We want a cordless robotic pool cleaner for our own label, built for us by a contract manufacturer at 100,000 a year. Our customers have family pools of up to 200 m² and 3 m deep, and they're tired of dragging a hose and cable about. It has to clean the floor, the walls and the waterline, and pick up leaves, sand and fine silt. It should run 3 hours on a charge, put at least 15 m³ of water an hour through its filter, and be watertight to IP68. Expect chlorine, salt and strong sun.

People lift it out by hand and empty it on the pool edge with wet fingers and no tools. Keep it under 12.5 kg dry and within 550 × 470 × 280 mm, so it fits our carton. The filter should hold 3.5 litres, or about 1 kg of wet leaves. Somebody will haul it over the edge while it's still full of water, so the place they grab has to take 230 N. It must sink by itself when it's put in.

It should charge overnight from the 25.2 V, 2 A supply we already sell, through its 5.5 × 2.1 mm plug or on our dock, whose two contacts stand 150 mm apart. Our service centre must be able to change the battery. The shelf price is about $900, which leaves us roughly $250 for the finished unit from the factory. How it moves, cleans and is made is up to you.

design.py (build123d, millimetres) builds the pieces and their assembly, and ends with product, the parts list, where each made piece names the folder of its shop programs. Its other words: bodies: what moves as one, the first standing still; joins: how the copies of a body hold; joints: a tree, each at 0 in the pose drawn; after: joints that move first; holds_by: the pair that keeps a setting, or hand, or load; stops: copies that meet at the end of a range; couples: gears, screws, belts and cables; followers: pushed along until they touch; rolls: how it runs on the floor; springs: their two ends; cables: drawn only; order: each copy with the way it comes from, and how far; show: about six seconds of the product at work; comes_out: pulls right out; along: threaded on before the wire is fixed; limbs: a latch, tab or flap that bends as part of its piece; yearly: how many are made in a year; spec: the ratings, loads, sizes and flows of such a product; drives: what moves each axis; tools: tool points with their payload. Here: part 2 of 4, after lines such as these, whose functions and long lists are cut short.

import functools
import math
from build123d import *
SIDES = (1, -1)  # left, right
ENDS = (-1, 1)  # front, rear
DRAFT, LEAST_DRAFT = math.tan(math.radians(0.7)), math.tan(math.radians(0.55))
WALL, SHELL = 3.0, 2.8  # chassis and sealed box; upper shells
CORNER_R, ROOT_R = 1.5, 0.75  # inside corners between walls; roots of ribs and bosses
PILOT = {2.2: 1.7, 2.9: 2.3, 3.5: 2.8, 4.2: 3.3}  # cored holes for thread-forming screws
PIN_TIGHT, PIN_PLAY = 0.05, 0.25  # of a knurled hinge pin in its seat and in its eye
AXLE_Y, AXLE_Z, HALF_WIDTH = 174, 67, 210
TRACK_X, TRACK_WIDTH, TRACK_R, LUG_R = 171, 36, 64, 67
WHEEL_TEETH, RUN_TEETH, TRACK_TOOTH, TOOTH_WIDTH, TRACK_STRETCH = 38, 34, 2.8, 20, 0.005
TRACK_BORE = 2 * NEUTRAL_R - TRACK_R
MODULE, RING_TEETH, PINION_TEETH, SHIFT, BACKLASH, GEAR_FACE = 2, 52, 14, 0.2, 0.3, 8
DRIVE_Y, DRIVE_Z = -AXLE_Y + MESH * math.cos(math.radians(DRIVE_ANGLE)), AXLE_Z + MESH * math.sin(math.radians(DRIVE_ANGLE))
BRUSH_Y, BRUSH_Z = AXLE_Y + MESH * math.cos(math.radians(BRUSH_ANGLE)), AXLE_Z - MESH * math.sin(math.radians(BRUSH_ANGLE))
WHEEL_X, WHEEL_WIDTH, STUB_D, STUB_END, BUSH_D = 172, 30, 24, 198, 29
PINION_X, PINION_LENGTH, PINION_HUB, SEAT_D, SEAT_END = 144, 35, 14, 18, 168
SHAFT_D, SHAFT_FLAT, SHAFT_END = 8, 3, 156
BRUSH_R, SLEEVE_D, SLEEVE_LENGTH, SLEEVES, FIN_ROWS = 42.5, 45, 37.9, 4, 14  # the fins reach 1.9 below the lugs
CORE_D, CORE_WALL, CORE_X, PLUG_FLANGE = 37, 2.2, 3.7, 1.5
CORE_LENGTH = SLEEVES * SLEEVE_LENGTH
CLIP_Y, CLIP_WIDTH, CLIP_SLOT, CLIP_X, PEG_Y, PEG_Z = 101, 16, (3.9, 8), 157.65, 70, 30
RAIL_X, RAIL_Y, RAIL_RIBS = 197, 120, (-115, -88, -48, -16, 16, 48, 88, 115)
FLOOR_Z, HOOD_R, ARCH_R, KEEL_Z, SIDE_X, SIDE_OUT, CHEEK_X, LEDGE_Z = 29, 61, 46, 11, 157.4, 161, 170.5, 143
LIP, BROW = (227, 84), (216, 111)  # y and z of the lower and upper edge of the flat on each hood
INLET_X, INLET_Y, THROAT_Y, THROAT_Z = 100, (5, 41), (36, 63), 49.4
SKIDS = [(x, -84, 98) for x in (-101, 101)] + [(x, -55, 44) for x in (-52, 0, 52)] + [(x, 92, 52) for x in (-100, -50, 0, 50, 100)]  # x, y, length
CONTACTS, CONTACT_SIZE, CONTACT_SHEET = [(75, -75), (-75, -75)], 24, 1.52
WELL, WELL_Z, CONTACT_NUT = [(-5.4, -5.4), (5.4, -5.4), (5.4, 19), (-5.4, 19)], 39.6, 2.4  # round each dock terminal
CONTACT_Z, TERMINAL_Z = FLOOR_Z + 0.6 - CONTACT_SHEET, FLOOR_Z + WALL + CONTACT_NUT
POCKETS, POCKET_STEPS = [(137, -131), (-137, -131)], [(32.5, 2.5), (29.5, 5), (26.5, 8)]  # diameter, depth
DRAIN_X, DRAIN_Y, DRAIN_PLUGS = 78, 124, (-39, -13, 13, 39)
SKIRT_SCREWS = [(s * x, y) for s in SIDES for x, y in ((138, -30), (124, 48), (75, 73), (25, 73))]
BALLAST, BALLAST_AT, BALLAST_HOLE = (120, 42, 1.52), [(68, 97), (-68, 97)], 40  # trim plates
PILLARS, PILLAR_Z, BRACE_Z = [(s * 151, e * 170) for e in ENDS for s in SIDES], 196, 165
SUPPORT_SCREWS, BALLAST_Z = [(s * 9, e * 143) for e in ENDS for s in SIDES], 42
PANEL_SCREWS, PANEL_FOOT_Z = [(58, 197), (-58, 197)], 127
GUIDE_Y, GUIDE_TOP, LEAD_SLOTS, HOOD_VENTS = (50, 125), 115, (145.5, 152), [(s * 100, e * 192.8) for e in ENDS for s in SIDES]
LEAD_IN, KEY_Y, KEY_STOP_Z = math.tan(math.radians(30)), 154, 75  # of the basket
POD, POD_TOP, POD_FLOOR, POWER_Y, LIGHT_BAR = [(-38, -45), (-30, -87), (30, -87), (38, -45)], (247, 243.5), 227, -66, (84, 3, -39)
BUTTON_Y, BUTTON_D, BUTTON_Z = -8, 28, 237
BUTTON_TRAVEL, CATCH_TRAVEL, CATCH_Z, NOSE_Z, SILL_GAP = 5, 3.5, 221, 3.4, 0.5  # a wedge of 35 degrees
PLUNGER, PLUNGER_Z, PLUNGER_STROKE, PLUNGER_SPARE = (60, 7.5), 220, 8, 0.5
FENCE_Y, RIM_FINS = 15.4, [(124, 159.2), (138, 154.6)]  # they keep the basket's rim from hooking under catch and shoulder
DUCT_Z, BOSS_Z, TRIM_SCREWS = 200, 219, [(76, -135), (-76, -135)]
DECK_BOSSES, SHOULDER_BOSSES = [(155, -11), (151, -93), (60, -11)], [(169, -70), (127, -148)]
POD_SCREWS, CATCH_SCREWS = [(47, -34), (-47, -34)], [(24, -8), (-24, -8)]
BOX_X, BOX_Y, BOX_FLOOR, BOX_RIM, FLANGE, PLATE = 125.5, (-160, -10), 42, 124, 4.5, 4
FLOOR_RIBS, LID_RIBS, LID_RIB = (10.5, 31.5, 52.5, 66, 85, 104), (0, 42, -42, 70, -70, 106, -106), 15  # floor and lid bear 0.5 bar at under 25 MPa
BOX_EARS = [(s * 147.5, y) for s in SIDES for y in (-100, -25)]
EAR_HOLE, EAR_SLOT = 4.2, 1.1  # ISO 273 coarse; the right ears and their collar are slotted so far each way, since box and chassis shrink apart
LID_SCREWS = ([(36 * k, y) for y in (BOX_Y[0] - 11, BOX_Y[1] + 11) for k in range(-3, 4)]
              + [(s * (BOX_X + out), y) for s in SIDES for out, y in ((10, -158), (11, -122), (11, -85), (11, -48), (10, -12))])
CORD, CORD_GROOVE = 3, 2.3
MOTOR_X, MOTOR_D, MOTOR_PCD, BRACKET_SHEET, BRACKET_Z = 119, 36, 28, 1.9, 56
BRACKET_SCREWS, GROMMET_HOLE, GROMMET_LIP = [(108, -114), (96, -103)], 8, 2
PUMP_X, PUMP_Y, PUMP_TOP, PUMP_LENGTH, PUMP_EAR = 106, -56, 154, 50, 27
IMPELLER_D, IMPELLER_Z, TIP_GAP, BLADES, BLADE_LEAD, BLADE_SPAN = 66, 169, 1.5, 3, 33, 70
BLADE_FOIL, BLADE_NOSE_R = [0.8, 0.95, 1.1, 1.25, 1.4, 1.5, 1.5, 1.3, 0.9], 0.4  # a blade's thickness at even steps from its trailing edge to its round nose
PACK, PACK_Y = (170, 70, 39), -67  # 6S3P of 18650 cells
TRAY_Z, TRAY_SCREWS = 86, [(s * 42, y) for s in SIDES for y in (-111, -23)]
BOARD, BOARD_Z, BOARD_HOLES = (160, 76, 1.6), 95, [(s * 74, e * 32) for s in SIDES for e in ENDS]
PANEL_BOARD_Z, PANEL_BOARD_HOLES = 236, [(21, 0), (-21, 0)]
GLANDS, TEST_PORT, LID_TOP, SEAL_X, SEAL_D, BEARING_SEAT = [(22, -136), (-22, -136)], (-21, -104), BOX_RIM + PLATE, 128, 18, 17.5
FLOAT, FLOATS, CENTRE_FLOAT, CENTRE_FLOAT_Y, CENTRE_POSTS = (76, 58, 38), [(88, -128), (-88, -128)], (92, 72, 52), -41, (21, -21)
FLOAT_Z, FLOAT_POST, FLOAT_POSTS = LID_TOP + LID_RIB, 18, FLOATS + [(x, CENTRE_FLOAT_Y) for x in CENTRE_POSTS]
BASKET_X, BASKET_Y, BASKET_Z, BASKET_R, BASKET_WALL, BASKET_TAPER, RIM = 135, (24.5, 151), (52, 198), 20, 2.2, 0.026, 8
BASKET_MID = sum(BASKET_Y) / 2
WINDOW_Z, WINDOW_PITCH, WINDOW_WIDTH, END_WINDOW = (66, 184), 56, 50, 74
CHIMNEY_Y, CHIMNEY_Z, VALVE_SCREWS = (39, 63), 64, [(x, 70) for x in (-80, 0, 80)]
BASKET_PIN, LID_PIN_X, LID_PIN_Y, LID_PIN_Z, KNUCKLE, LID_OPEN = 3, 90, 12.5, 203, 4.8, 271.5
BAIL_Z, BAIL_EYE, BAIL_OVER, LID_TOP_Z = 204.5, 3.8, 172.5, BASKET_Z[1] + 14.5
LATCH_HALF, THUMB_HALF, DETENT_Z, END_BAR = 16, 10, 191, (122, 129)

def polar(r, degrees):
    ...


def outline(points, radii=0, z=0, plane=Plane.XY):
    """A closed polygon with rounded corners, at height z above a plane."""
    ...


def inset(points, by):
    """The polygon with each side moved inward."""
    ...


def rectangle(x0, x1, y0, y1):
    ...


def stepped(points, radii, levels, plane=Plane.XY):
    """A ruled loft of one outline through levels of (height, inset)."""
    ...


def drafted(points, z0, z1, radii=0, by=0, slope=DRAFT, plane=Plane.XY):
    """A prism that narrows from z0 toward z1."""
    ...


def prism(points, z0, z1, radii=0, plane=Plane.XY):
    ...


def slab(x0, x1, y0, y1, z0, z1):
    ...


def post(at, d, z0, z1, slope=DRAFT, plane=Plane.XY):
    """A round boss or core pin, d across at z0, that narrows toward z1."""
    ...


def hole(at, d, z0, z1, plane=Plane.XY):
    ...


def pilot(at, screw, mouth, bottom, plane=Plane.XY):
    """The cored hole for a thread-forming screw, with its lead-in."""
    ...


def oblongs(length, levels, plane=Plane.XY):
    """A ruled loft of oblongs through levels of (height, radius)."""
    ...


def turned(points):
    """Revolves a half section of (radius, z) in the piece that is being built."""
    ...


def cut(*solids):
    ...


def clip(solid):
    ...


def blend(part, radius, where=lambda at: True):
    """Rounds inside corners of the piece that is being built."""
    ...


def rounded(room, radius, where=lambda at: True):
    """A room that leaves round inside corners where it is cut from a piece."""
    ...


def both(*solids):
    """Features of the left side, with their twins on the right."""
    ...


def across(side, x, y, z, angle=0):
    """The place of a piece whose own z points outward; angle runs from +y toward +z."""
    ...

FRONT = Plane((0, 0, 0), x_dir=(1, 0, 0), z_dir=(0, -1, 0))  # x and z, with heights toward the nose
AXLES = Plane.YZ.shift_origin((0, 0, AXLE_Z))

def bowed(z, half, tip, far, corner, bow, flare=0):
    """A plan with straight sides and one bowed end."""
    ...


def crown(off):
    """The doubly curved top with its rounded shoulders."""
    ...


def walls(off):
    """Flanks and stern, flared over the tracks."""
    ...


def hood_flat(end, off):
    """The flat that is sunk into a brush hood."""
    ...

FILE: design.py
def arches(r, floor, channel, top):
    """The side view of the floor, the arches over the brushes and the walls that rise from them, closed at top."""
    p = lambda e, a: (-200, e * (BRUSH_Y - polar(r, a)[0]), BRUSH_Z + polar(r, a)[1])
    last = math.degrees(math.acos((BRUSH_Y - channel) / r))
    foot = lambda e: (-200, e * (BRUSH_Y - r - 3.5), floor)
    up = lambda e: (-200, e * (channel + (top - 87) * DRAFT * 1.5), top)
    edges = [Edge.make_line(foot(-1), foot(1)), Edge.make_line(up(-1), up(1))]
    for e in ENDS:
        edges += [Edge.make_line(foot(e), p(e, 0)), Edge.make_three_point_arc(p(e, 0), p(e, last / 2), p(e, last)), Edge.make_line(p(e, last), up(e))]
    return Solid.extrude(Face(Wire(edges)), (400, 0, 0))


@functools.cache
def tub(off):
    """What the floor and the arches enclose, off above their underside."""
    return arches(ARCH_R + off, FLOOR_Z + off, 190.5 - off, 150)


def between_sides(z0, z1, by=0):
    """The width between the side walls, which open from z0 toward z1."""
    wide = SIDE_X + by + abs(z1 - z0) * LEAST_DRAFT
    return prism([(-SIDE_X - by, z0), (SIDE_X + by, z0), (wide, z1), (-wide, z1)], -260, 260, 0, FRONT)


def under_hoods(off=WALL):
    """The room under the floor and in the hoods."""
    room = oblongs(2 * AXLE_Y, [(-200, HOOD_R - off), (200, HOOD_R - off)], AXLES).cut(*[hood_flat(e, off) for e in ENDS])
    mouth = prism(rectangle(-SIDE_X - 2, SIDE_X + 2, -10, LIP[1]), -250, 250, (0, 0, 12, 12), FRONT)
    return room.fuse(mouth).intersect(between_sides(125, -5, WALL - off)).solid().cut(tub(WALL - off))


def throat(off):
    """The inlet, which slopes back up to the basket."""
    side = [(INLET_Y[0] - 1.6 - 1.9 * off, FLOOR_Z - 1), (THROAT_Y[1] + 0.3 + off * 1.1, FLOOR_Z - 1), (THROAT_Y[1] + off, THROAT_Z), (THROAT_Y[0] - off, THROAT_Z), (THROAT_Y[0] - off, THROAT_Z - 1.6 + 0.3 * off)]
    return prism(side, -120, 120, 0, Plane.YZ).intersect(drafted(rectangle(-INLET_X - off, INLET_X + off, -20, 80), FLOOR_Z - 2, 60)).solid()


def drain_slots():
    return [drafted(rectangle(s * DRAIN_X + x - 9.5, s * DRAIN_X + x + 9.5, DRAIN_Y + 6, DRAIN_Y + 23), FLOOR_Z - 1, FLOOR_Z + 4, 2) for s in SIDES for x in (-44, -22, 0, 22, 44)]


def side_holes():
    """Through the left wall: the keyed seats of three pinion bushes, and a slot for each arm of the cover's clips."""
    seats = [hole((y, z), SEAT_D, SIDE_X - 1, SEAT_END + 1, Plane.YZ).fuse(slab(SEAT_END - 3, SEAT_END + 1, y, y + SEAT_D / 2 + 2.7, z - 1.6, z + 1.6))
             for y, z in ((DRIVE_Y, DRIVE_Z), (-BRUSH_Y, BRUSH_Z), (BRUSH_Y, BRUSH_Z))]
    return seats + [slab(SIDE_X - 1, SIDE_OUT + 1, e * CLIP_Y - CLIP_WIDTH / 2, e * CLIP_Y + CLIP_WIDTH / 2, AXLE_Z + s * CLIP_SLOT[0], AXLE_Z + s * CLIP_SLOT[1]) for e in ENDS for s in SIDES]


def pillar_bores():
    bores = [post((x, y), 14.4, 50, PILLAR_Z - 3).fuse(drafted(rectangle(x, SIDE_X + 0.9, y - 6.3, y + 6.3), 50, BRACE_Z - 3, 1.5)) for x, y in PILLARS[::2]]
    return both(*bores) + [post(p, 8, FLOOR_Z - 1, 103) for p in BOX_EARS]


def stub(end):
    """A hollow axle with a screw boss on four ribs, which also key the retainer."""
    at = (end * AXLE_Y, AXLE_Z)
    ribs = [across(1, 0, *at, a) * drafted(rectangle(-11, 11, -1.05, 1.05), SIDE_OUT - 1, STUB_END - 0.4, slope=LEAST_DRAFT) for a in (45, 135)]
    hollow = post(at, STUB_D - 5.2, STUB_END + 1, SIDE_OUT, plane=Plane.YZ).cut(post(at, 8.2, SIDE_OUT - 1, STUB_END, plane=Plane.YZ), *ribs)
    return post(at, STUB_D, SIDE_OUT - 1, STUB_END, plane=Plane.YZ).cut(hollow, pilot(at, 4.2, STUB_END, STUB_END - 35, Plane.YZ))


def basket_outline(z, by=0):
    by += (BASKET_Z[1] - z) * BASKET_TAPER
    return rectangle(-BASKET_X + by, BASKET_X - by, BASKET_Y[0] + by, BASKET_Y[1] - by)


def basket_body(z0, z1, by=0):
    return Solid.make_loft([outline(basket_outline(z, by), BASKET_R - by - (BASKET_Z[1] - z) * BASKET_TAPER, z) for z in (z0, z1)], ruled=True)


def basket_way(z):
    """The room that the guides leave the basket: it opens as a funnel above z."""
    plan = basket_outline(z, -0.4)
    return basket_body(BASKET_Z[0], z, -0.4), stepped(plan, plan[1][0] - BASKET_X + BASKET_R, [(z, 0), (GUIDE_TOP + 1, (z - GUIDE_TOP - 1) * LEAD_IN)])


def slide_rail():
    """It backs the track's lower run on a step or a drain cover; its ends are turned up."""
    half = [(RAIL_Y, KEEL_Z), (RAIL_Y + 10, KEEL_Z + 5), (RAIL_Y + 9, KEEL_Z + 7.8), (RAIL_Y - 0.7, KEEL_Z + WALL)]
    gusset = prism([(SIDE_X, KEEL_Z + 1), (RAIL_X - 2, KEEL_Z + 1), (RAIL_X - 2, KEEL_Z + WALL + 1), (SIDE_X, KEEL_Z + 24)], -200, 200, 0, FRONT)
    return [drafted(half + [(-y, z) for y, z in half[::-1]], SIDE_OUT - 1, RAIL_X, slope=LEAST_DRAFT, plane=Plane.YZ),
            *[drafted(rectangle(y - 1.1, y + 1.1, 0, 60), SIDE_OUT - 1, RAIL_X, slope=LEAST_DRAFT, plane=Plane.YZ).intersect(gusset).solid() for y in RAIL_RIBS]]


def well_room(top):
    """Inside the wall round a dock terminal."""
    return drafted(WELL, top, FLOOR_Z + WALL, 2, (WELL_Z - top) * DRAFT)


@functools.cache
def make_chassis():
    span, top = 2 * AXLE_Y, FLOOR_Z + WALL
    with BuildPart() as part:
        add(oblongs(span, [(-CHEEK_X, HOOD_R - 0.15), (-SIDE_OUT + 1, HOOD_R), (SIDE_OUT - 1, HOOD_R), (CHEEK_X, HOOD_R - 0.15)], AXLES))
        cut(*[hood_flat(e, 0) for e in ENDS], prism([(-175, KEEL_Z + 0.2), (-160, KEEL_Z), (160, KEEL_Z), (175, KEEL_Z + 0.2), (175, 0), (-175, 0)], -240, 240, 0, FRONT))
        recess = rounded(oblongs(span, [(SIDE_OUT, HOOD_R - WALL), (CHEEK_X + 1, HOOD_R - WALL + 0.15)], AXLES), CORNER_R, lambda at: at.X < CHEEK_X)
        keel = prism([(SIDE_OUT, 150), (SIDE_OUT, KEEL_Z + WALL), (175, KEEL_Z + WALL - 0.2), (175, 150)], -240, 240, (0, CORNER_R, 0, 0), FRONT)
        cut(*both(recess.intersect(keel).solid()))
        # a ledge over each track comes within 0.3 of the shells, so that the pumps draw through the basket and not past it
        ledge = prism([(158, 116), (SIDE_OUT, 116), (SIDE_OUT, LEDGE_Z - 2.8), (189, LEDGE_Z - 2.5), (189, LEDGE_Z - 0.3), (158.3, LEDGE_Z)], -210, 210, (0, 0, CORNER_R, 0, 0, 0), FRONT)
        in_fascia = Solid.extrude(Face(bowed(110, 177.9, -210.9, -140, 44.6, 800)), (0, 0, 40))
        add(both(ledge.intersect(in_fascia).solid(), ledge.intersect(slab(150, 200, -150.5, 220, 110, 150)).solid().intersect(walls(SHELL + 0.3)).solid()))
        blend(part, CORNER_R, lambda at: abs(abs(at.X) - SIDE_OUT) < 0.1 and 100 < at.Z < LEDGE_Z - 5)
        cut(rounded(tub(WALL).intersect(between_sides(top - 1, 151)).solid(), CORNER_R, lambda at: at.Z < LEDGE_Z))
        add([post(p, 19.6, 56, PILLAR_Z) for p in PILLARS] + both(*[drafted(rectangle(x, SIDE_X + 3.4, y - 9, y + 9), 56, BRACE_Z) for x, y in PILLARS[::2]]))
        blend(part, ROOT_R, lambda at: abs(at.X) < SIDE_OUT - 2 and abs(abs(at.Y) - PILLARS[2][1]) < 11 and at.Z < LEDGE_Z - 0.5)
        cut(rounded(under_hoods().solid(), CORNER_R, lambda at: at.Z > KEEL_Z and abs(at.Y) < LIP[0] - 5))
        # inside: throat, pillars for the sealed box, guides for the basket, bosses
        slots = [drafted(rectangle(x - 1.45, x + 1.45, 40, 135), GUIDE_TOP + 1, GUIDE_TOP - 6.5) for x in LEAD_SLOTS]  # they grip two leads
        side_guides = [drafted(rectangle(120, SIDE_X + 2.1, y - 1.6, y + 1.6), top - 1, GUIDE_TOP).cut(*basket_way(GUIDE_TOP - 15), *slots) for y in GUIDE_Y]
        end_guides = [drafted(rectangle(109.5, 112.5, *ys), top - 1, GUIDE_TOP - 4, slope=LEAST_DRAFT).intersect(tub(WALL / 2)).solid().cut(*basket_way(GUIDE_TOP - 30)) for ys in ((9, 34), (140, 166))]
        # a basket that is the wrong way round stands with its key ribs on these stops, 19 mm high
        key_stop = drafted([(WINDOW_PITCH + u, y) for u, y in ((-6, 24.8), (-6, 22), (-1.3, 22), (-1.3, 14), (1.3, 14), (1.3, 22), (6, 22), (6, 24.8))], top - 1, KEY_STOP_Z)
        lead_notch = drafted(rectangle(-1.45, 1.45, 15, 25), WELL_Z + 1, TERMINAL_Z + 0.5)
        wells = [Pos(*p) * drafted(WELL, top - 1, WELL_Z, 3.8, -1.8).cut(well_room(WELL_Z + 1), lead_notch) for p in CONTACTS]
        chin_stop = prism([(-206.4, 113), (-206.9, 123), (-203, 127), (-197, 127), (-197, 122)], 60, 80, 0, Plane.YZ).intersect(drafted(rectangle(68.9, 71.1, -220, -190), 112, 128)).solid()  # behind the fascia
        add(throat(WALL).cut(slab(-130, 130, -20, 80, 20, top - 1)))
        blend(part, CORNER_R, lambda at: abs(at.Z - top) < 0.1)
        add(both(*side_guides, *end_guides))
        blend(part, ROOT_R, lambda at: INLET_X + 5 < abs(at.X) < SIDE_OUT - 2 and 0 < at.Y < 170 and (at.Z < top + 1 or abs(at.X) > SIDE_X - 1 or at.Y > 148) and at.Z < GUIDE_TOP - 20)
        add([*both(key_stop), *[s for p in BOX_EARS for s in (post(p, 12.6, top - 1, 106), post(p, 8, 105, BOX_RIM - FLANGE))],
             *[post((x + s * BALLAST_HOLE, y), 8, top - 1, BALLAST_Z) for x, y in BALLAST_AT for s in SIDES]])
        blend(part, ROOT_R, lambda at: abs(at.Z - top) < 0.1 and (at.Y < 0 or 68 < at.Y < 110))
        add([*both(chin_stop), *wells, *[post(p, d + 6, top - 1, top + depth) for p in POCKETS for d, depth in POCKET_STEPS],
             *[post(p, 7.6, top - 1, top + 8) for p in SKIRT_SCREWS + SUPPORT_SCREWS], *[s for p in PANEL_SCREWS for s in (post(p, 7.6, 121.5, PANEL_FOOT_Z), post(p, 7.6, 122, 116))]])
        # underside: skids, pockets, the beds of label and contacts
        skid = lambda x, y, n: Solid.make_loft([Wire([Edge.make_three_point_arc((x, y - e * (n / 2 - k), z), (x + e * w, y, z), (x, y + e * (n / 2 - k), z)) for e in ENDS])
                                               for z, w, k in ((FLOOR_Z + 0.5, 2.1, 0), (FLOOR_Z - 5, 0.8, n / 4))], ruled=True)
        add([skid(*s) for s in SKIDS])
        cut(rounded(throat(0), CORNER_R, lambda at: abs(at.X) > 1 and FLOOR_Z < at.Z < THROAT_Z - 0.1), *drain_slots(), *[post(p, d, FLOOR_Z - 1, FLOOR_Z + depth) for p in POCKETS for d, depth in POCKET_STEPS], drafted(rectangle(-60, 60, -137, -87), FLOOR_Z - 1, FLOOR_Z + 0.5, 5),
            *[drafted(rectangle(x - 12.3, x + 12.3, y - 12.3, y + 12.3), FLOOR_Z - 1, FLOOR_Z + 0.6, 5.3) for x, y in CONTACTS], *pillar_bores())
        # outside the walls: axles, bush seats, sockets for the covers, slide rails
        pinions = ((DRIVE_Y, DRIVE_Z), (-BRUSH_Y, BRUSH_Z), (BRUSH_Y, BRUSH_Z))
        pegs = [(e * PEG_Y, AXLE_Z + s * PEG_Z) for e in ENDS for s in SIDES]
        lugs = [slab(SIDE_OUT - 1, SIDE_OUT + 2, e * AXLE_Y - 1.8, e * AXLE_Y + 1.8, AXLE_Z + s * 15.3, AXLE_Z + s * 18.5) for e in ENDS for s in SIDES]
        add(both(*[stub(e) for e in ENDS], *[post(p, SEAT_D + 5, SIDE_OUT - 1, SEAT_END, plane=Plane.YZ) for p in pinions], *[post(p, 14.6, SIDE_OUT - 1, 169, plane=Plane.YZ) for p in pegs], *slide_rail()))
        blend(part, ROOT_R, lambda at: abs(at.X) > SIDE_OUT - 0.1 and (abs(at.Y) < RAIL_Y - 2 and at.Z < KEEL_Z + 25 or abs(at.X) < SIDE_OUT + 0.1 and KEEL_Z + 10 < at.Z < 115 and math.hypot(abs(at.Y) - AXLE_Y, at.Z - AXLE_Z) > STUB_D / 2 - 1))
        add(both(*lugs))
        cut(*both(*side_holes(), *[post(p, 10.6, 170, SIDE_OUT, plane=Plane.YZ) for p in pegs]), *chassis_screw_holes(), *[hole(p, 2.5, 116, 130) for p in HOOD_VENTS])
    return part.part


def chassis_screw_holes():
    top = FLOOR_Z + WALL
    return [*[hole(p, 4.6, PILLAR_Z - 4, PILLAR_Z + 1) for p in PILLARS], *[pilot(p, 3.5, BOX_RIM - FLANGE, 105.5) for p in BOX_EARS],
            *[pilot(p, 3.5, FLOOR_Z, top + 6) for p in SKIRT_SCREWS + SUPPORT_SCREWS], *[pilot((x + s * BALLAST_HOLE, y), 3.5, BALLAST_Z, top - 0.5) for x, y in BALLAST_AT for s in SIDES],
            *[pilot(p, 3.5, PANEL_FOOT_Z, 118) for p in PANEL_SCREWS],
            *[hole(p, 3.4, FLOOR_Z, top + 1) for p in CONTACTS], *[hole((s * DRAIN_X + x, DRAIN_Y), 4, FLOOR_Z - 1, top + 1) for s in SIDES for x in DRAIN_PLUGS]]


def make_inlet_frame():
    """The mouth of the inlet with a soft comb behind it and at each side."""
    under, tip = FLOOR_Z - 2.5, 6
    with BuildPart() as part:
        half = [(118, -6), (125, -41), (146, -41), (128, 55), (112, 66.5), (83, 66.5), (81, 79), (69, 79), (67, 66.5), (33, 66.5), (31, 79), (19, 79), (17, 66.5)]
        add(prism(half + [(-x, y) for x, y in half[::-1]], under, FLOOR_Z, 1.5))
        add(drafted(rectangle(-INLET_X - 3.4, INLET_X + 3.4, INLET_Y[0] - 3.4, INLET_Y[1] + 2.4), under + 1, 21, 3, slope=0.12))
        cut(drafted(rectangle(-INLET_X, INLET_X, *INLET_Y), 20, FLOOR_Z + 1, 1))
        tooth = lambda width: drafted(rectangle(-width / 2, width / 2, -1.1, 1.1), under + 1, tip, slope=0.02)
        rake = math.degrees(math.atan2(81, -16))
        add([Pos(9.6 * (k - 11.5), INLET_Y[1] + 5) * tooth(8.2) for k in range(24)] + both(*[Pos(131, -38) * Rot(0, 0, rake) * Pos(4 + 10 * k, 0) * tooth(8.6) for k in range(8)]))
        cut(*[hole(p, 3.9, under - 1, FLOOR_Z + 1) for p in SKIRT_SCREWS])
    return part.part


def make_drain_flap():
    """It hangs on four pull-through plugs; suction shuts it, and it sags open when the robot is lifted out."""
    with BuildPart() as part:
        with BuildSketch(), Locations((0, 11)):
            RectangleRounded(116, 31, 4)
        extrude(amount=-1.5)
        add([s for x in DRAIN_PLUGS for s in (hole((x, 0), 4, 0, WALL), post((x, 0), 5.4, WALL, WALL + 3.5, 0.45))])
    return part.part


def make_charge_plate():
    with BuildPart() as part:
        with BuildSketch():
            RectangleRounded(CONTACT_SIZE, CONTACT_SIZE, 5)
            Circle(1.5, mode=Mode.SUBTRACT)
        extrude(amount=CONTACT_SHEET)
    return part.part


def make_ballast():
    with BuildPart() as part:
        with BuildSketch():
            RectangleRounded(*BALLAST[:2], 5)
            with GridLocations(2 * BALLAST_HOLE, 0, 2, 1):
                Circle(2.1, mode=Mode.SUBTRACT)
        extrude(amount=BALLAST[2])
    return part.part


# ---------------------------------------------------------------- running gear
def involute_outline(teeth, root, tip, thickness, z):
    """Teeth of 20 degrees pressure angle, thickness wide on the pitch circle; the first lies on +x."""
    pitch = MODULE * teeth / 2
    base = pitch * math.cos(math.radians(20))
    inv = lambda r: math.tan(a := math.acos(base / r)) - a
    half = lambda r: math.degrees(thickness / (2 * pitch) + inv(pitch) - inv(max(r, base)))
    radii, step, edges = (root, (root + tip) / 2, tip), 360 / teeth, []
    for k in range(teeth):
        up, down, following = ([(*polar(r, j * step + s * half(r)), z) for r in radii] for j, s in ((k, -1), (k, 1), (k + 1, -1)))
        edges += [Edge.make_three_point_arc(*up), Edge.make_line(up[2], down[2]), Edge.make_three_point_arc(*down[::-1]), Edge.make_line(down[0], following[0])]
    return Face(Wire(edges))


TOOTH = MODULE * (math.pi / 2 + 2 * SHIFT * math.tan(math.radians(20)))


def ring_gear_room():
    return Solid.extrude(involute_outline(RING_TEETH, MODULE * (RING_TEETH / 2 - 0.6), MODULE * (RING_TEETH / 2 + 1.4), TOOTH + BACKLASH / 2, 0), (0, 0, GEAR_FACE))


def wheel_grooves(way):
    """What opens inboard (1) or outboard (-1). Every other groove has a dam outboard and the rest one inboard, so that they guide the track's teeth on both sides."""
    rim, end = TRACK_BORE - 0.05, TRACK_X + TRACK_WIDTH / 2 + way * (TOOTH_WIDTH / 2 + 0.5) - WHEEL_X
    groove = lambda z: drafted([(rim - TRACK_TOOTH - 0.5, -2.35), (rim + 1, -3.8), (rim + 1, 3.8), (rim - TRACK_TOOTH - 0.5, 2.35)], -1 if way > 0 else WHEEL_WIDTH + 1, z, slope=LEAST_DRAFT)
    every_other = lambda first, z: [Rot(0, 0, 90 + 360 * k / WHEEL_TEETH) * groove(z) for k in range(first, WHEEL_TEETH, 2)]
    return every_other(1, end) + every_other(0, 4) if way > 0 else every_other(0, end)  # the inboard dams are cored from behind


def make_wheel():
    """Outer teeth drive the track; the ring gear inside meshes with the pinions."""
    bore, rim = BUSH_D / 2, TRACK_BORE - 0.05
    with BuildPart() as part:
        turned([(bore + 0.8, -8.2), (17.4, -8.2), (17.6, 0), (rim, 0), (rim - 0.3, WHEEL_WIDTH - 0.8), (rim - 1.1, WHEEL_WIDTH), (54.7, WHEEL_WIDTH), (54.4, GEAR_FACE + 3),
                (17.5, GEAR_FACE + 3), (17.2, 25.7), (bore - 0.1, 25.7), (bore + 0.25, -7.6)])
        cut(ring_gear_room().cut(post((0, 0), 35.5, GEAR_FACE + 1, -1, 0.016)))
        blend(part, CORNER_R, lambda at: GEAR_FACE - 0.1 < at.Z < GEAR_FACE + 3.1 and (at.Z > GEAR_FACE + 1 or math.hypot(at.X, at.Y) < BUSH_D))
        cut(*wheel_grooves(1), *wheel_grooves(-1))
        add([Rot(0, 0, a + 30) * drafted(rectangle(17, 55, -1, 1), GEAR_FACE + 2, 20) for a in range(0, 360, 60)])
        with BuildSketch(Plane.XY.offset(GEAR_FACE)):
            with PolarLocations(0, 6):
                Polygon((24, -6), (45, -17), (45, 17), (24, 6), align=None)
            fillet(vertices(), 5)
        extrude(amount=3, mode=Mode.SUBTRACT)
    return part.part


def make_wheel_bush():
    """The notches in its flange sit on lugs of the chassis."""
    length = STUB_END - SIDE_OUT
    with BuildPart() as part:
        turned([(STUB_D / 2 + 0.1 + ROOT_R, 0), (18, 0), (18, 2.5), (BUSH_D / 2 + 0.05, 2.5), (BUSH_D / 2 - 0.3, length - 0.5), (BUSH_D / 2 - 0.8, length),
                (STUB_D / 2 + 0.1 - length * DRAFT, length), (STUB_D / 2 + 0.1, ROOT_R)])
        with Locations((0, 17.5, 0), (0, -17.5, 0)):
            Box(4, 5, 5, mode=Mode.SUBTRACT)
    return part.part


def make_retainer():
    with BuildPart() as part:
        turned([(2.25, 0), (7, 0), (7.1, -2.5), (8.8, -2.5), (9.25, -2), (9.25, 0), (18, 0), (18, 2), (17.5, 2.5), (2.25, 2.5)])
        cut(*[Rot(0, 0, a) * drafted(rectangle(6, 10, -0.95, 0.95), -3, 0) for a in range(45, 360, 90)])
    return part.part


def d_shaft(d, flat, z0, z1, slope=0):
    """A round with one flat, which faces +x."""
    return post((0, 0), d, z0, z1, slope).intersect(prism([(-d, z0), (flat, z0), (flat - abs(z1 - z0) * slope, z1), (-d, z1)], -d, d, 0, FRONT)).solid()


def make_pinion():
    """One piece serves both motors and all four brush halves."""
    gear, socket, pitch = PINION_LENGTH - GEAR_FACE, SHAFT_END - PINION_X, PINION_TEETH / 2
    with BuildPart() as part:
        extrude(involute_outline(PINION_TEETH, MODULE * (pitch - 1.25 + SHIFT), MODULE * (pitch + 1 + SHIFT), TOOTH - BACKLASH / 2, gear), GEAR_FACE, (0, 0, 1))
        turned([(0, 0), (PINION_HUB / 2 - 0.8, 0), (PINION_HUB / 2 - 0.3, 0.5), (PINION_HUB / 2, gear), (0, gear)])
        cut(d_shaft(SHAFT_D + 0.25, SHAFT_FLAT + 0.13, 0, socket, LEAST_DRAFT), post((0, 0), 9.2, -0.01, 0.6, 1), hole((0, 0), 4.4, 0, gear), post((0, 0), 9, PINION_LENGTH, socket + 2.5),
            post((0, 0), 20, PINION_LENGTH, gear + 2.5).cut(post((0, 0), 13.6, gear, PINION_LENGTH + 1)))
    return part.part

def make_pinion_bush():
    """A lug keys it in its seat, and the pinion's teeth keep it there."""
    seat, bore, outer = 9, PINION_HUB / 2 + 0.1, SEAT_D / 2 - 0.06
    with BuildPart() as part:
        turned([(bore, -seat), (outer - 0.5, -seat), (outer - 0.08, -seat + 1), (outer, 0), (11.5, 0), (11.5, 2.6), (bore + 0.6, 2.6), (bore + 0.1, 2.1)])
        add(drafted(rectangle(8, 11.2, -1.4, 1.4), 0.5, -2.6))
    return part.part


def core_section():
    """A tube with four dents, which key the sleeves outside and the plugs inside."""
    with BuildSketch() as section:
        Circle(CORE_D / 2)
        Circle(CORE_D / 2 - CORE_WALL, mode=Mode.SUBTRACT)
        with PolarLocations(CORE_D / 2 - 2.5, 4):
            Rectangle(3, 8)
        with PolarLocations(CORE_D / 2, 4):
            Rectangle(3.6, 4, mode=Mode.SUBTRACT)
    return section.sketch


def make_brush_core():
    with BuildPart() as part:
        extrude(core_section(), CORE_LENGTH)
    return part.part


def plug_cup():
    """The flanged cup in each end of a brush core: the dents turn it, support and side wall shut it in, and four holes let the core flood."""
    r = CORE_D / 2 - CORE_WALL + 0.03
    turned([(0, -14), (r - 0.8, -14), (r - 0.2, -13), (r, -3), (r, 0), (SLEEVE_D / 2 - 0.5, 0), (SLEEVE_D / 2 - 0.5, PLUG_FLANGE), (12.7, PLUG_FLANGE), (12.5, -11.6), (0, -11.6)])
    cut(*[Rot(0, 0, a) * drafted(rectangle(CORE_D / 2 - 4.25, 20, -4.25, 4.25), -15, 0) for a in range(0, 360, 90)], *[hole(polar(9.2, a), 4, -15, -11) for a in range(45, 360, 90)])


def make_drive_plug():
    end = SHAFT_END - CORE_X - CORE_LENGTH
    with BuildPart() as part:
        plug_cup()
        add(d_shaft(SHAFT_D + 0.15, SHAFT_FLAT + 0.08, -12, end, LEAST_DRAFT))
        cut(pilot((0, 0), 3.5, end, -11.5))
    return part.part


def make_idle_plug():
    with BuildPart() as part:
        plug_cup()
        add(post((0, 0), 11, -12, -3.7))
        cut(post((0, 0), 6.35, -3, -15, LEAST_DRAFT), post((0, 0), 7.6, -3.6, -4.3, 1))
    return part.part


PIN_SEAT, PIN_GRIP, PIN_JOURNAL, PIN_LENGTH, PIN_MIDDLE, PIN_LEAD, PIN_CHAMFER = 7.1, 0.05, 6, 35, 14, 0.8, 0.5  # the seat is knurled, and the idle plugs shut the pin in


def make_brush_support():
    """An arm between two brush halves; its foot lies under the floor, and its shoulder bears on the arch."""
    foot, (x, y) = FLOOR_Z - BRUSH_Z, SUPPORT_SCREWS[2]
    side = [(8, -7), (7.8, 5), polar(ARCH_R - 0.3, 140), polar(ARCH_R - 0.3, 160), (0.3 - ARCH_R, 0), (-ARCH_R - 3.1, foot), (-ARCH_R - 3.1, foot - 2.5), (-12, foot - 2.5)]
    with BuildPart() as part:
        add(prism(side, -3, 3, 0, Plane.YZ).intersect(drafted(rectangle(-1.95, 1.95, -70, 20), foot - 2.5, 40, slope=LEAST_DRAFT)).solid())
        add([prism([(-x - 6, y - BRUSH_Y - 6), (x + 6, y - BRUSH_Y - 6), (x + 6, -ARCH_R - 5), (3, -ARCH_R + 4), (-3, -ARCH_R + 4), (-x - 6, -ARCH_R - 5)], foot - 2.5, foot, (3, 3, 1, 0, 0, 1)),
             *both(post((0, 0), 12, 1, PIN_MIDDLE / 2, plane=Plane.YZ))])
        cut(hole((0, 0), PIN_SEAT - PIN_GRIP, -8, 8, Plane.YZ), *[hole((s * x, y - BRUSH_Y), 3.9, foot - 3, foot + 1) for s in SIDES])
    return part.part


def make_brush_pin():
    end, mid = PIN_LENGTH / 2, PIN_MIDDLE / 2
    half = [(PIN_SEAT / 2, mid - PIN_LEAD), (PIN_JOURNAL / 2, mid), (PIN_JOURNAL / 2, end - PIN_CHAMFER), (PIN_JOURNAL / 2 - PIN_CHAMFER, end), (0, end)]
    with BuildPart() as part:
        turned([(r, -z) for r, z in half[::-1]] + half)
    return part.part


# ---------------------------------------------------------------- sealed box and pumps
def box_plan(by=0):
    return rectangle(-BOX_X + by, BOX_X - by, BOX_Y[0] + by, BOX_Y[1] - by)


def box_body(off):
    """The room in the box, grown by off; its front steps back over the brush arch."""
    levels = [(BOX_FLOOR + WALL - off * PLATE / WALL, 13), (55 - off * 0.35, 13), (72 - off * 0.35, 0), (BOX_RIM, 0)]
    plan = lambda z, step: [(x, y + step * (y < -100)) for x, y in box_plan((BOX_RIM - z) * DRAFT - off)]
    body = Solid.make_loft([outline(plan(z, step), 8 + off, z) for z, step in levels], ruled=True)
    knees = body.edges().filter_by(Axis.X).filter_by_position(Axis.Y, BOX_Y[0] - 5, -100).sort_by(Axis.Z)
    return body.fillet(WALL, [knees[1 if off else 2]])  # the knee that is an inside corner of the wall


def seal_bore():
    """For a 688 ball bearing in a tolerance ring, and two 8 x 18 x 5 lip seals."""
    at = (DRIVE_Y, DRIVE_Z)
    return hole(at, SEAL_D, SEAL_X + 5, SEAL_X + 16, Plane.YZ).fuse(hole(at, BEARING_SEAT, SEAL_X, SEAL_X + 5, Plane.YZ), hole(at, 12, BOX_X - 2, SEAL_X, Plane.YZ),
                                                                    post(at, SEAL_D + 1.2, SEAL_X + 15.1, SEAL_X + 14.4, 1, Plane.YZ))


def flange_gusset(x, y):
    """It ties a lid screw's boss to the wall, so that the flange can't curl away from the cord."""
    (x0, y0), _, (x1, y1), _ = box_plan(8)
    out = math.degrees(math.atan2(y - min(max(y, y0), y1), x - min(max(x, x0), x1)))
    return Pos(x, y) * Rot(0, 0, out) * drafted(rectangle(-10, 0, -1.2, 1.2), BOX_RIM - FLANGE + 1, 108.5)


def on_ear(at, *levels):
    """A hole or collar through levels of (height, diameter): round on the left ears, oblong across the robot on the right ones."""
    if at[0] < 0:
        return oblongs(2 * EAR_SLOT, [(z, d / 2) for z, d in levels], Plane((*at, 0)))
    return Pos(*at) * Solid.revolve(Face(outline([(0, levels[0][0]), *[(d / 2, z) for z, d in levels], (0, levels[-1][0])], plane=Plane.XZ)), 360, Axis.Z)


@functools.cache
def make_box():
    floor, under, seat = BOX_FLOOR + WALL, BOX_RIM - FLANGE, BRACKET_Z - GROMMET_LIP
    with BuildPart() as part:
        add([rounded(box_body(WALL), WALL, lambda at: at.Z < floor), drafted(box_plan(-16), BOX_RIM, under, 24)])
        blend(part, CORNER_R)
        add(both(post((DRIVE_Y, DRIVE_Z), SEAL_D + 6.4, BOX_X, SEAL_X + 15, plane=Plane.YZ), *[drafted(rectangle(x - 1.35, x + 1.35, -138, -12.5), BOX_FLOOR, FLOOR_Z + WALL + 2) for x in FLOOR_RIBS]))
        blend(part, ROOT_R)
        collar = lambda p: on_ear(p, (under - 3, 11.5), (under + 1, 11.6)).cut(on_ear(p, (under - 3, 9), (under - 2.4, 7.83), (under, 7.78)))  # the two set the drive shafts in line with the chassis
        add([*[s for p in LID_SCREWS for s in (post(p, 7.6, under + 1, 108), flange_gusset(*p))], *[collar(p) for p in BOX_EARS[::2]],
             *[drafted(rectangle(x - 8, x + 8, y - 6, y + 6), BOX_RIM - 1.5, under, 5) for x, y in BOX_EARS]])
        cut(rounded(box_body(0), CORNER_R, lambda at: at.Z < floor + 1),
            prism(box_plan(-6.5), BOX_RIM - CORD_GROOVE, BOX_RIM, 14.5).cut(prism(box_plan(-2.5), BOX_RIM - CORD, BOX_RIM, 10.5)))
        pack_x, pack_y = PACK[0] / 2 + 0.3, PACK[1] / 2 + 0.3
        add([*[s for p in TRAY_SCREWS for s in (post(p, 12, floor - 1, 75), post(p, 8, 74, TRAY_Z))], *both(*[post(p, 9, floor - 1, seat) for p in BRACKET_SCREWS]),
             *both(drafted(rectangle(pack_x, pack_x + 2.2, PACK_Y - 20, PACK_Y + 20), floor - 1, floor + 9)),
             *[drafted(rectangle(-28, 28, PACK_Y + e * (pack_y + 1.1) - 1.1, PACK_Y + e * (pack_y + 1.1) + 1.1), floor - 1, floor + 9) for e in ENDS]])
        blend(part, ROOT_R, lambda at: abs(at.Z - floor) < 0.1 and abs(at.Y - PACK_Y) > pack_y + 1)
        cut(*both(seal_bore(), *[pilot(p, 3.5, seat, floor + 0.5) for p in BRACKET_SCREWS]), *[pilot(p, 3.5, BOX_RIM, 110) for p in LID_SCREWS],
            *[on_ear(p, (under - 1, EAR_HOLE), (BOX_RIM, EAR_HOLE)) for p in BOX_EARS], *[s for p in TRAY_SCREWS for s in (pilot(p, 3.5, TRAY_Z, 74.5), post(p, 7, BOX_FLOOR - 2, 72))])
    return part.part


def pump_ears():
    return [(s * PUMP_X, PUMP_Y + e * PUMP_EAR) for s in SIDES for e in ENDS]


def tower_room(off=0):
    return post((PUMP_X, PUMP_Y), MOTOR_D + 1.6 + 2 * off, BOX_RIM - 4, PUMP_TOP + off)


@functools.cache
def make_box_lid():
    at, ear, post_top = (PUMP_X, PUMP_Y), PUMP_TOP - PUMP_LENGTH + 2.5, FLOAT_Z + FLOAT_POST
    with BuildPart() as part:
        add([stepped(box_plan(-16), 24, [(BOX_RIM, 0.05), (BOX_RIM + PLATE / 2, 0), (LID_TOP, 0.05)]),
             prism(box_plan(0.3), BOX_RIM - 2.5, BOX_RIM, 7.7).cut(prism(box_plan(2.3), BOX_RIM - 3, BOX_RIM, 5.7), *both(tower_room(0.7)))])
        add([*both(post(at, MOTOR_D + 7.4, LID_TOP - 1, PUMP_TOP + WALL), post(at, 18, PUMP_TOP + 1, PUMP_TOP + WALL + 8)), *[post(p, 7, BOX_RIM + 1, ear) for p in pump_ears()],
             *[post(p, 8.6, LID_TOP - 1, post_top) for p in FLOAT_POSTS], post(TEST_PORT, 10, LID_TOP - 1, LID_TOP + 1), post(TEST_PORT, 8.6, BOX_RIM + 1, BOX_RIM - 3)])
        add([drafted(rectangle(x - 1.4, x + 1.4, BOX_Y[0] - 4, BOX_Y[1] + 4), LID_TOP - 1, FLOAT_Z) for x in LID_RIBS])
        blend(part, ROOT_R, lambda at: at.Z > LID_TOP - 0.1 and math.dist(TEST_PORT, (at.X, at.Y)) > 6)
        # the top of each tower centres its motor under two 6 x 12 x 4 lip seals
        tower = tower_room().cut(hole(at, 40, PUMP_TOP - 5, PUMP_TOP + 1)).fuse(post(at, MOTOR_D + 0.25, PUMP_TOP - 5, PUMP_TOP + 0.3, LEAST_DRAFT))
        cut(*both(tower, hole(at, 7.5, PUMP_TOP - 1, PUMP_TOP + 4), hole(at, 12, PUMP_TOP + WALL, PUMP_TOP + 12), post(at, 13.2, PUMP_TOP + 11.1, PUMP_TOP + 10.4, 1)),
            *[hole(p, 3.9, BOX_RIM - 1, LID_TOP + 1) for p in LID_SCREWS], *[hole(p, 16.3, BOX_RIM - 1, LID_TOP + 1) for p in GLANDS], *[pilot(p, 2.9, ear, BOX_RIM - 1) for p in pump_ears()],
            *[s for p in FLOAT_POSTS for s in (pilot(p, 3.5, post_top, post_top - 13), post(p, 4.4, BOX_RIM - 1, post_top - 16))],
            hole(TEST_PORT, PILOT[4.2], BOX_RIM - 4, LID_TOP + 2), hole(TEST_PORT, 6.8, LID_TOP + 0.2, LID_TOP + 2))
    return part.part


BRACKET_LEG = [(-96, 64), (-96, 73), (-126, 100), (-156, 100), (-156, 72), (-147, 64), (-121, 64)]  # y, z
BRACKET_LEG_RADII, MOTOR_PILOT = (0, 4, 4, 5, 4, 4, 0), 16.2
BRACKET_FOOT = (89, -121, -96)  # its inner edge in x, and its sides in y


def motor_screws():
    return [(DRIVE_Y + polar(MOTOR_PCD / 2, a)[0], DRIVE_Z + polar(MOTOR_PCD / 2, a)[1]) for a in range(45, 360, 90)]


@functools.cache
def make_left_bracket():
    t, (inner, y0, y1) = BRACKET_SHEET, BRACKET_FOOT
    with BuildPart() as part:
        add(prism(BRACKET_LEG, MOTOR_X, MOTOR_X + t, BRACKET_LEG_RADII, Plane.YZ))
        add(prism([(inner, BRACKET_Z), (MOTOR_X + t, BRACKET_Z), (MOTOR_X + t, 64), (MOTOR_X, 64), (MOTOR_X, BRACKET_Z + t), (inner, BRACKET_Z + t)], -y1, -y0, (0, 2 * t, 0, 0, t, 0), FRONT))
        cut(hole((DRIVE_Y, DRIVE_Z), MOTOR_PILOT, 110, 125, Plane.YZ), *[hole(p, 3.4, 110, 125, Plane.YZ) for p in motor_screws()], *[hole(p, GROMMET_HOLE, 50, 60) for p in BRACKET_SCREWS])
    return part.part


def make_right_bracket():
    with BuildPart() as part:
        add(make_left_bracket())
        mirror(about=Plane.YZ, mode=Mode.REPLACE)
    return part.part


def make_battery_tray():
    """It holds the pack down and carries the main board."""
    with BuildPart() as part:
        with BuildSketch():
            RectangleRounded(164, 100, 8)
            with GridLocations(46, 0, 3, 1):
                RectangleRounded(32, 36, 6, mode=Mode.SUBTRACT)
            with Locations([(x, y - PACK_Y) for x, y in TRAY_SCREWS]):
                Circle(1.95, mode=Mode.SUBTRACT)
        extrude(amount=2.5)
        add([post(p, 7, 2, BOARD_Z - TRAY_Z) for p in BOARD_HOLES] + [drafted(rectangle(-68, 68, e * 26 - 0.9, e * 26 + 0.9), 2, 5.5) for e in ENDS])
        cut(*[pilot(p, 2.9, BOARD_Z - TRAY_Z, -1) for p in BOARD_HOLES])
    return part.part


PAD = (150, 60, 3)


def make_battery_pad():
    with BuildPart() as part:
        with BuildSketch():
            RectangleRounded(*PAD[:2], 5)
        extrude(amount=PAD[2])
    return part.part


def make_main_board():
    with BuildPart() as part:
        with BuildSketch():
            RectangleRounded(*BOARD[:2], 3)
            with Locations(BOARD_HOLES):
                Circle(1.6, mode=Mode.SUBTRACT)
        extrude(amount=BOARD[2])
    return part.part


def float_block(size, posts):
    with BuildPart() as part:
        add(drafted(rectangle(-size[0] / 2, size[0] / 2, -size[1] / 2, size[1] / 2), 0, size[2], 8, slope=0.03))
        fillet(part.faces().sort_by(Axis.Z)[-1].edges(), 3)
        cut(*[s for x in posts for s in (post((x, 0), 9.6, 0, FLOAT_POST + 1, 0.018), post((x, 0), 19, size[2], FLOAT_POST, 0.03))])
    return part.part


def make_float():
    return float_block(FLOAT, [0])


def make_centre_float():
    return float_block(CENTRE_FLOAT, CENTRE_POSTS)


def blade_z(angle):
    """The height of the blades' screw surface. It is left-handed: turning anticlockwise, seen from above, it lifts the water."""
    return 6 + BLADE_LEAD * (BLADE_SPAN - angle) / 360


def blade(sections, inner=10, outer=IMPELLER_D / 2):
    """A loft through radial sections of (angle, bottom, top)."""
    return Solid.make_loft([outline(rectangle(inner, outer, low, high), plane=Plane.XZ.rotated((0, 0, a))) for a, low, high in sections])


def make_impeller():
    with BuildPart() as part:
        turned([(0, 0), (5.4, 0), (5.6, 15), (8.6, 15), (8.9, 0), (10.8, 0), (11, 9), (10.8, 15.5), (8.8, 17.5), (0, 17.5)])
        step = BLADE_SPAN / (len(BLADE_FOIL) - 1)
        one = blade([(k * step, blade_z(k * step) - t / 2, blade_z(k * step) + t / 2) for k, t in enumerate(BLADE_FOIL)])
        nose = one.faces().filter_by(Plane.XZ.rotated((0, 0, BLADE_SPAN)))[0]
        one = one.fillet(BLADE_NOSE_R, nose.edges().sort_by(SortBy.LENGTH)[-2:])
        add([Rot(0, 0, 360 * k / BLADES) * one for k in range(BLADES)])
        cut(d_shaft(6.3, 2.65, 0, 15, LEAST_DRAFT), post((0, 0), 7.2, -0.01, 0.6, 1), hole((0, 0), 3.3, 10, 18))
    return part.part


@functools.cache
def make_left_duct():
    at, r = (PUMP_X, PUMP_Y), IMPELLER_D / 2 + TIP_GAP
    plate = [(53, FENCE_Y), (68, FENCE_Y), (84, -4), (162, -4), (162, -58), (173.6, -63), (173.6, -77), (160, -84), (158, -100), (134, -154), (120, -154), (112, -135), (68, -126), (64, -24), (53, -18)]
    with BuildPart() as part:
        add(prism(plate, DUCT_Z - 3, DUCT_Z, 4))
        add(post(at, 2 * r + 6, DUCT_Z - 2, IMPELLER_Z))
        blend(part, CORNER_R)
        add(drafted([(124, -84), (126.4, -84), (124.4, -139), (122, -139)], DUCT_Z - 2, DUCT_Z - 11))
        blend(part, ROOT_R)
        cut(post(at, 2 * r + 0.7, DUCT_Z + 1, IMPELLER_Z + 1.5), post(at, 2 * r + 3, IMPELLER_Z - 0.01, IMPELLER_Z + 2, 0.9),
            *[hole(p, 3.9, DUCT_Z - 4, DUCT_Z + 1) for p in DECK_BOSSES + SHOULDER_BOSSES])
    return part.part


def make_right_duct():
    with BuildPart() as part:
        add(make_left_duct())
        mirror(about=Plane.YZ, mode=Mode.REPLACE)
    return part.part


# ---------------------------------------------------------------- control pod and flap catch
def under_pod_top(off):
    return prism([(POD[0][1] + 42, 2 * POD_TOP[0] - POD_TOP[1] - off), (POD[1][1] - 42, 2 * POD_TOP[1] - POD_TOP[0] - off), (POD[1][1] - 42, 200), (POD[0][1] + 42, 200)], -60, 60, 0, Plane.YZ)


def pod_room(off=2):
    return drafted(POD, POD_FLOOR - 1, 250, 7, off - 0.4).intersect(under_pod_top(off)).solid()


def make_pod():
    at = (0, POWER_Y)
    with BuildPart() as part:
        add(drafted(POD, POD_FLOOR, 250, 7, -0.4))
        clip(under_pod_top(0))
        chamfer(part.faces().sort_by(Axis.Z)[-1].edges(), 0.6)
        add(prism([(-36, -52), (36, -52), (53, -39), (53, -29), (41, -29), (38, -36), (-38, -36), (-41, -29), (-53, -29), (-53, -39)], POD_FLOOR, POD_FLOOR + 2.5, 2))
        blend(part, ROOT_R, lambda at: at.Z < POD_FLOOR + 3 and at.Z > POD_FLOOR + 2)
        cut(rounded(pod_room(), 1, lambda at: at.Z > 240))
        add([post(at, 23, 244.5, 241.5).cut(hole(at, 17.5, 241, 242.2)), post(at, 23, 244, 246.6, 0.6),
             post(at, 25, 244.6, 240).cut(post(at, 22.1, 239, 242))])
        blend(part, 0.5, lambda at: at.Z < 244 and 12 < math.hypot(at.X, at.Y - POWER_Y) < 13)
        cut(post(at, 16, 241, 248), *[hole(p, 3.3, POD_FLOOR - 1, POD_FLOOR + 3) for p in POD_SCREWS])
    return part.part


POD_CABLE = (0, -52)


def make_pod_base():
    posts = [(x, y + POWER_Y) for x, y in PANEL_BOARD_HOLES]
    with BuildPart() as part:
        add([prism(inset(POD, -0.4), POD_FLOOR - 2, POD_FLOOR, 7.4), prism(inset(POD, 1.75), POD_FLOOR, POD_FLOOR + 2, 5.25).cut(prism(inset(POD, 3.2), POD_FLOOR, POD_FLOOR + 3, 3.8)),
             *[post(p, 5, POD_FLOOR - 1, PANEL_BOARD_Z) for p in posts], post(POD_CABLE, 9, POD_FLOOR - 1, POD_FLOOR - 7),
             *both(post((12.8, POWER_Y + 2), 3.4, POD_FLOOR - 1, PANEL_BOARD_Z)), drafted(rectangle(-0.8, 0.8, -84, -58), POD_FLOOR - 1, POD_FLOOR + 4),
             drafted(rectangle(-20, 20, POWER_Y + 0.4, POWER_Y + 2), POD_FLOOR - 1, POD_FLOOR + 4)])  # props and ribs bear the key's squeeze
        cut(*[pilot(p, 2.2, PANEL_BOARD_Z, POD_FLOOR) for p in posts], hole(POD_CABLE, 3.4, POD_FLOOR - 3, POD_FLOOR + 1), post(POD_CABLE, 6, POD_FLOOR - 8, POD_FLOOR - 2))  # potting cup
    return part.part


PANEL_BOARD = [(x, y - POWER_Y) for x, y in inset(POD, 2.6)]


def make_panel_board():
    with BuildPart() as part:
        add(prism(PANEL_BOARD, 0, 1.2, 5))
        cut(*[hole(p, 2.4, -1, 2) for p in PANEL_BOARD_HOLES])
    return part.part


def make_potting():
    with BuildPart() as part:
        turned([(1.5, 0), (2.96, 0), (2.9, 5), (1.5, 5)])
    return part.part


def make_power_button():
    """A silicone key that stands on the panel board; the pod squeezes its bead. Only its middle moves: 3 m of water press on that with 1.2 N, and it takes 6 N."""
    with BuildPart() as part:
        turned([(0, 3), (1.7, 3), (2, 6), (3, 7.6), (4.2, 7.6), (4.3, 0), (11, 0), (11, 2.6), (10.7, 2.6), (10.4, 5.3), (9.4, 5.3), (9.1, 2.6), (7.8, 2.6),
                (7.6, 8), (6.8, 8.8), (4.8, 8.6), (4.2, 8.4), (3, 8.4), (2.7, 9.2), (0, 9.4)])
    return part.part


def make_light_bar():
    length, width, y = LIGHT_BAR
    with BuildPart() as part:
        add(drafted(rectangle(-length / 2 - 2, length / 2 + 2, y - width / 2 - 0.2, y + width / 2 + 0.2), POD_FLOOR + 2.5, 250, 1))
        clip(crown(-0.2))
        cut(*both(slab(length / 2 - 0.1, 50, -50, -30, 241.7, 250)))
    return part.part


def make_flap_button():
    """Its wedge draws the catch back, and slides with its back on the guide's post. A finger needs about 12 N."""
    foot, slope = CATCH_Z + BUTTON_TRAVEL - BUTTON_Z, CATCH_TRAVEL / BUTTON_TRAVEL
    with BuildPart() as part:
        r = BUTTON_D / 2 - 0.2
        turned([(0, 7.2), (5.3, 7.2), (5.4, 4.7), (6.3, 4.7), (6.6, 7.2), (r - 2.1, 7.2), (r - 1.9, -2), (r + 2.2, -2), (r + 2.2, 0), (r, 0), (r - 0.1, 8.6), (r - 0.8, 9.3), (0, 9.3)])
        blend(part, 1, lambda at: at.Z > 7 and math.hypot(at.X, at.Y) > r - 3)
        blend(part, 0.3, lambda at: at.Z < 1)
        add(prism([(0, foot), (4, foot), (4.2, 8), (-5.8, 8), (-8 * slope, foot + 8)], -2, 2, 0, Plane.YZ).intersect(drafted(rectangle(-1.75, 1.75, -9, 9), 8, foot - 1, slope=LEAST_DRAFT)).solid())
    return part.part


def make_catch():
    """z = 0 is its underside, y = 0 the middle of the button. Its forked tail lies under a rib of the deck. It catches 2.5 deep and lets go with 1 to spare;
    the flap may sink 1 mm past the point where it catches."""
    ramp = lambda z: ((BUTTON_TRAVEL - z) * CATCH_TRAVEL / BUTTON_TRAVEL, z)
    with BuildPart() as part:
        add([drafted(rectangle(-5.3, 5.3, -21, 17), 0, 8), prism([(15, NOSE_Z), (21.9, NOSE_Z), (21.9, NOSE_Z + 0.5), (18.9, 8), (15, 8)], -5, 5, 0, Plane.YZ), drafted(rectangle(-7.6, 7.6, 11, 15), 0, 3)])
        cut(prism([ramp(-1), ramp(9), (10.4, 9), (10.2, -1)], -1.95, 1.95, 0, Plane.YZ), prism([(-6.8, -1), (1.6, -1), (-3.3, 6), (-6.7, 6)], -1.95, 1.95, 0, Plane.YZ),
            drafted(rectangle(-3.3, 3.3, -23, -9), -1, 9, slope=0.009), drafted(rectangle(-2.6, 2.6, 12.4, 15), 9, 2.4))
    return part.part


def make_catch_guide():
    """z = 0 is the floor on which the catch slides, y = 0 the middle of the button."""
    with BuildPart() as part:
        add([prism([(-9, -25.5), (9, -25.5), (11, -8), (29, -5), (29, 5), (11, 12), (9, 18), (-9, 18), (-11, 12), (-29, 5), (-29, -5), (-11, -8)], -2.5, 0, 2),
             drafted(rectangle(-7.9, 7.9, -24.5, 17.6), -1, 8.1)])
        blend(part, ROOT_R, lambda at: abs(at.X) > 7)
        cut(drafted(rectangle(-5.6, 5.6, -26, 20), 9, 0), drafted(rectangle(-9, 9, 10.9 - CATCH_TRAVEL, 15.1), 9, 0, slope=0.011), *[hole((x, 0), 3.3, -3, 1) for x, _ in CATCH_SCREWS])
        add([drafted(rectangle(-2.9, 2.9, -24, -21), -1, 8.1, slope=LEAST_DRAFT), drafted(rectangle(-1.7, 1.7, 4.15, 6.4), -1, 11, slope=LEAST_DRAFT)])  # the spring's seat; the post behind the wedge
    return part.part


def make_plunger():
    """It lifts the flap's front edge far enough for a finger once the catch is drawn back."""
    foot, tip = DUCT_Z + PLUNGER_SPARE - PLUNGER_Z, 21.7
    with BuildPart() as part:
        turned([(0, foot), (1.7, foot), (2.1, foot + 0.5), (2.35, 0), (3.65, 0), (3.65, 2), (2.45, 2), (2.2, tip - 1), (0.6, tip), (0, tip)])
        cut(slab(3.1, 4, -4, 4, -1, 3))  # a flat keeps the gate's vestige off the tube
    return part.part


BUTTON_SPRING_Z = CATCH_Z + 8.1
SPRING, BUTTON_SPRING, PLUNGER_SPRING = (0.5, 6, 12), (0.9, 15.3, BUTTON_Z + 7.2 - BUTTON_SPRING_Z), (0.5, 6.6, PLUNGER_Z - DUCT_Z)  # wire, outer diameter, fitted length


def coil(wire, outer, length):
    with BuildPart() as part:
        with BuildSketch():
            Circle(outer / 2)
            Circle(outer / 2 - wire, mode=Mode.SUBTRACT)
        extrude(amount=length)
    return part.part


def make_catch_spring():
    return coil(*SPRING)


def make_button_spring():
    return coil(*BUTTON_SPRING)


def make_plunger_spring():
    return coil(*PLUNGER_SPRING)


# ---------------------------------------------------------------- filter basket
def windows(reach=12):
    """Four in each long face and one in each end, as the side cores that form them: front, rear, left, right."""
    pane = lambda u, width: rectangle(u - width / 2, u + width / 2, *WINDOW_Z)
    long_face = lambda out, deep: [drafted(pane((k - 1.5) * WINDOW_PITCH, WINDOW_WIDTH), -out, -deep, 5, -reach * DRAFT, plane=FRONT) for k in range(4)]
    end_face = lambda s: [drafted(pane(BASKET_MID, END_WINDOW), s * (BASKET_X + reach), s * (BASKET_X - 9.5), 5, -reach * DRAFT, plane=Plane.YZ)]
    return long_face(BASKET_Y[0] - reach, BASKET_Y[0] + 9.5), long_face(BASKET_Y[1] + reach, BASKET_Y[1] - 9.5), end_face(1), end_face(-1)


def insert_windows(reach=12):
    """As the basket's, with a bar across each end."""
    front, rear, *ends = windows(reach)
    bar = lambda s: drafted(rectangle(0, 170, *END_BAR), s * (BASKET_X - 12), s * (BASKET_X + reach + 1), slope=0.01, plane=Plane.YZ)
    return front, rear, *[face[0].cut(bar(s)).solids() for s, face in zip(SIDES, ends)]


def detent_window(side):
    return slab(side * (BASKET_X - 3), side * 170, BASKET_MID - 5, BASKET_MID + 5, DETENT_Z - 1.7, DETENT_Z + 1.7)


def basket_pin_holes(side):
    return [hole(at, BASKET_PIN - PIN_TIGHT, side * x, side * 150, Plane.YZ) for at, x in (((LID_PIN_Y, LID_PIN_Z), LID_PIN_X), ((BASKET_MID, BAIL_Z), 133))]


@functools.cache
def make_basket():
    low, high = BASKET_Z
    with BuildPart() as part:
        add([basket_body(low, high), prism(basket_outline(high, -RIM), high - 2.5, high, BASKET_R + RIM)])
        add([drafted(rectangle(x - 2.1, x + 2.1, 10, 170), high - 1, low + 2, slope=LEAST_DRAFT).intersect(basket_body(low, high, -1.8)).solid() for x in (-WINDOW_PITCH, 0, WINDOW_PITCH)])
        key = prism([(140, low + 4), (KEY_Y, low + 4), (KEY_Y + 1.5, high - 1), (140, high - 1)], 0, 99, 0, Plane.YZ)
        add(both(key.intersect(drafted(rectangle(WINDOW_PITCH - 2.2, WINDOW_PITCH + 2.2, 130, 170), high - 1, low, slope=LEAST_DRAFT)).solid()))  # it goes in one way round only
        cut(basket_body(low + BASKET_WALL, high + 1, BASKET_WALL), *[w for face in windows() for w in face], *[detent_window(s) for s in SIDES])
        add([drafted(rectangle(-INLET_X - 2.4, INLET_X + 2.4, CHIMNEY_Y[0] - 2.4, CHIMNEY_Y[1] + 2.4), low + 1, CHIMNEY_Z, 3), *[post(p, 6.6, low + 1, CHIMNEY_Z) for p in VALVE_SCREWS]])
        knuckle = [(LID_PIN_Y - 3.4, high - 2.5), (LID_PIN_Y + 9, high - 2.5), (LID_PIN_Y + 9, high), (LID_PIN_Y + 2.4, LID_PIN_Z + 3.3), (LID_PIN_Y - 3.3, LID_PIN_Z + 3.3), (LID_PIN_Y - 3.45, high)]
        lug = [(BASKET_MID - 5, high - 1), (BASKET_MID + 5, high - 1), (BASKET_MID + 4, BAIL_Z + 4), (BASKET_MID - 4, BAIL_Z + 4)]
        add(both(prism(knuckle, LID_PIN_X + 0.45, LID_PIN_X + KNUCKLE + 0.2, (0, 0, 0, 3, 3, 0), Plane.YZ), prism(lug, 134, 138.4, (0, 0, 3.6, 3.6), Plane.YZ)))
        cut(drafted(rectangle(-INLET_X, INLET_X, *CHIMNEY_Y), low - 1, CHIMNEY_Z + 1, 1), *[pilot(p, 2.9, CHIMNEY_Z, low + 2.5) for p in VALVE_SCREWS],
            *basket_pin_holes(1), *basket_pin_holes(-1))
        # reliefs clear the gate's vestige on the insert's rim, whichever way round it goes in
        cut(*[drafted(rectangle(-4, 4, y - 0.8, y + 0.8), high + 1, high - 2.6) for y in (BASKET_Y[0] + BASKET_WALL, BASKET_Y[1] - BASKET_WALL)])
        # the latch's slot; the rim is open behind its middle, so that the thumb that frees it goes on to lift the lid
        cut(slab(-LATCH_HALF - 0.5, LATCH_HALF + 0.5, BASKET_Y[1] + 0.1, BASKET_Y[1] + 3.7, high - 14, high + 1), slab(-THUMB_HALF, THUMB_HALF, BASKET_Y[1] + 1, 170, high - 3, high + 1))
    return part.part


FINE_INSET, FINE_WALL, FINE_TOP = 3.4, 1.8, BASKET_Z[1] - 0.5
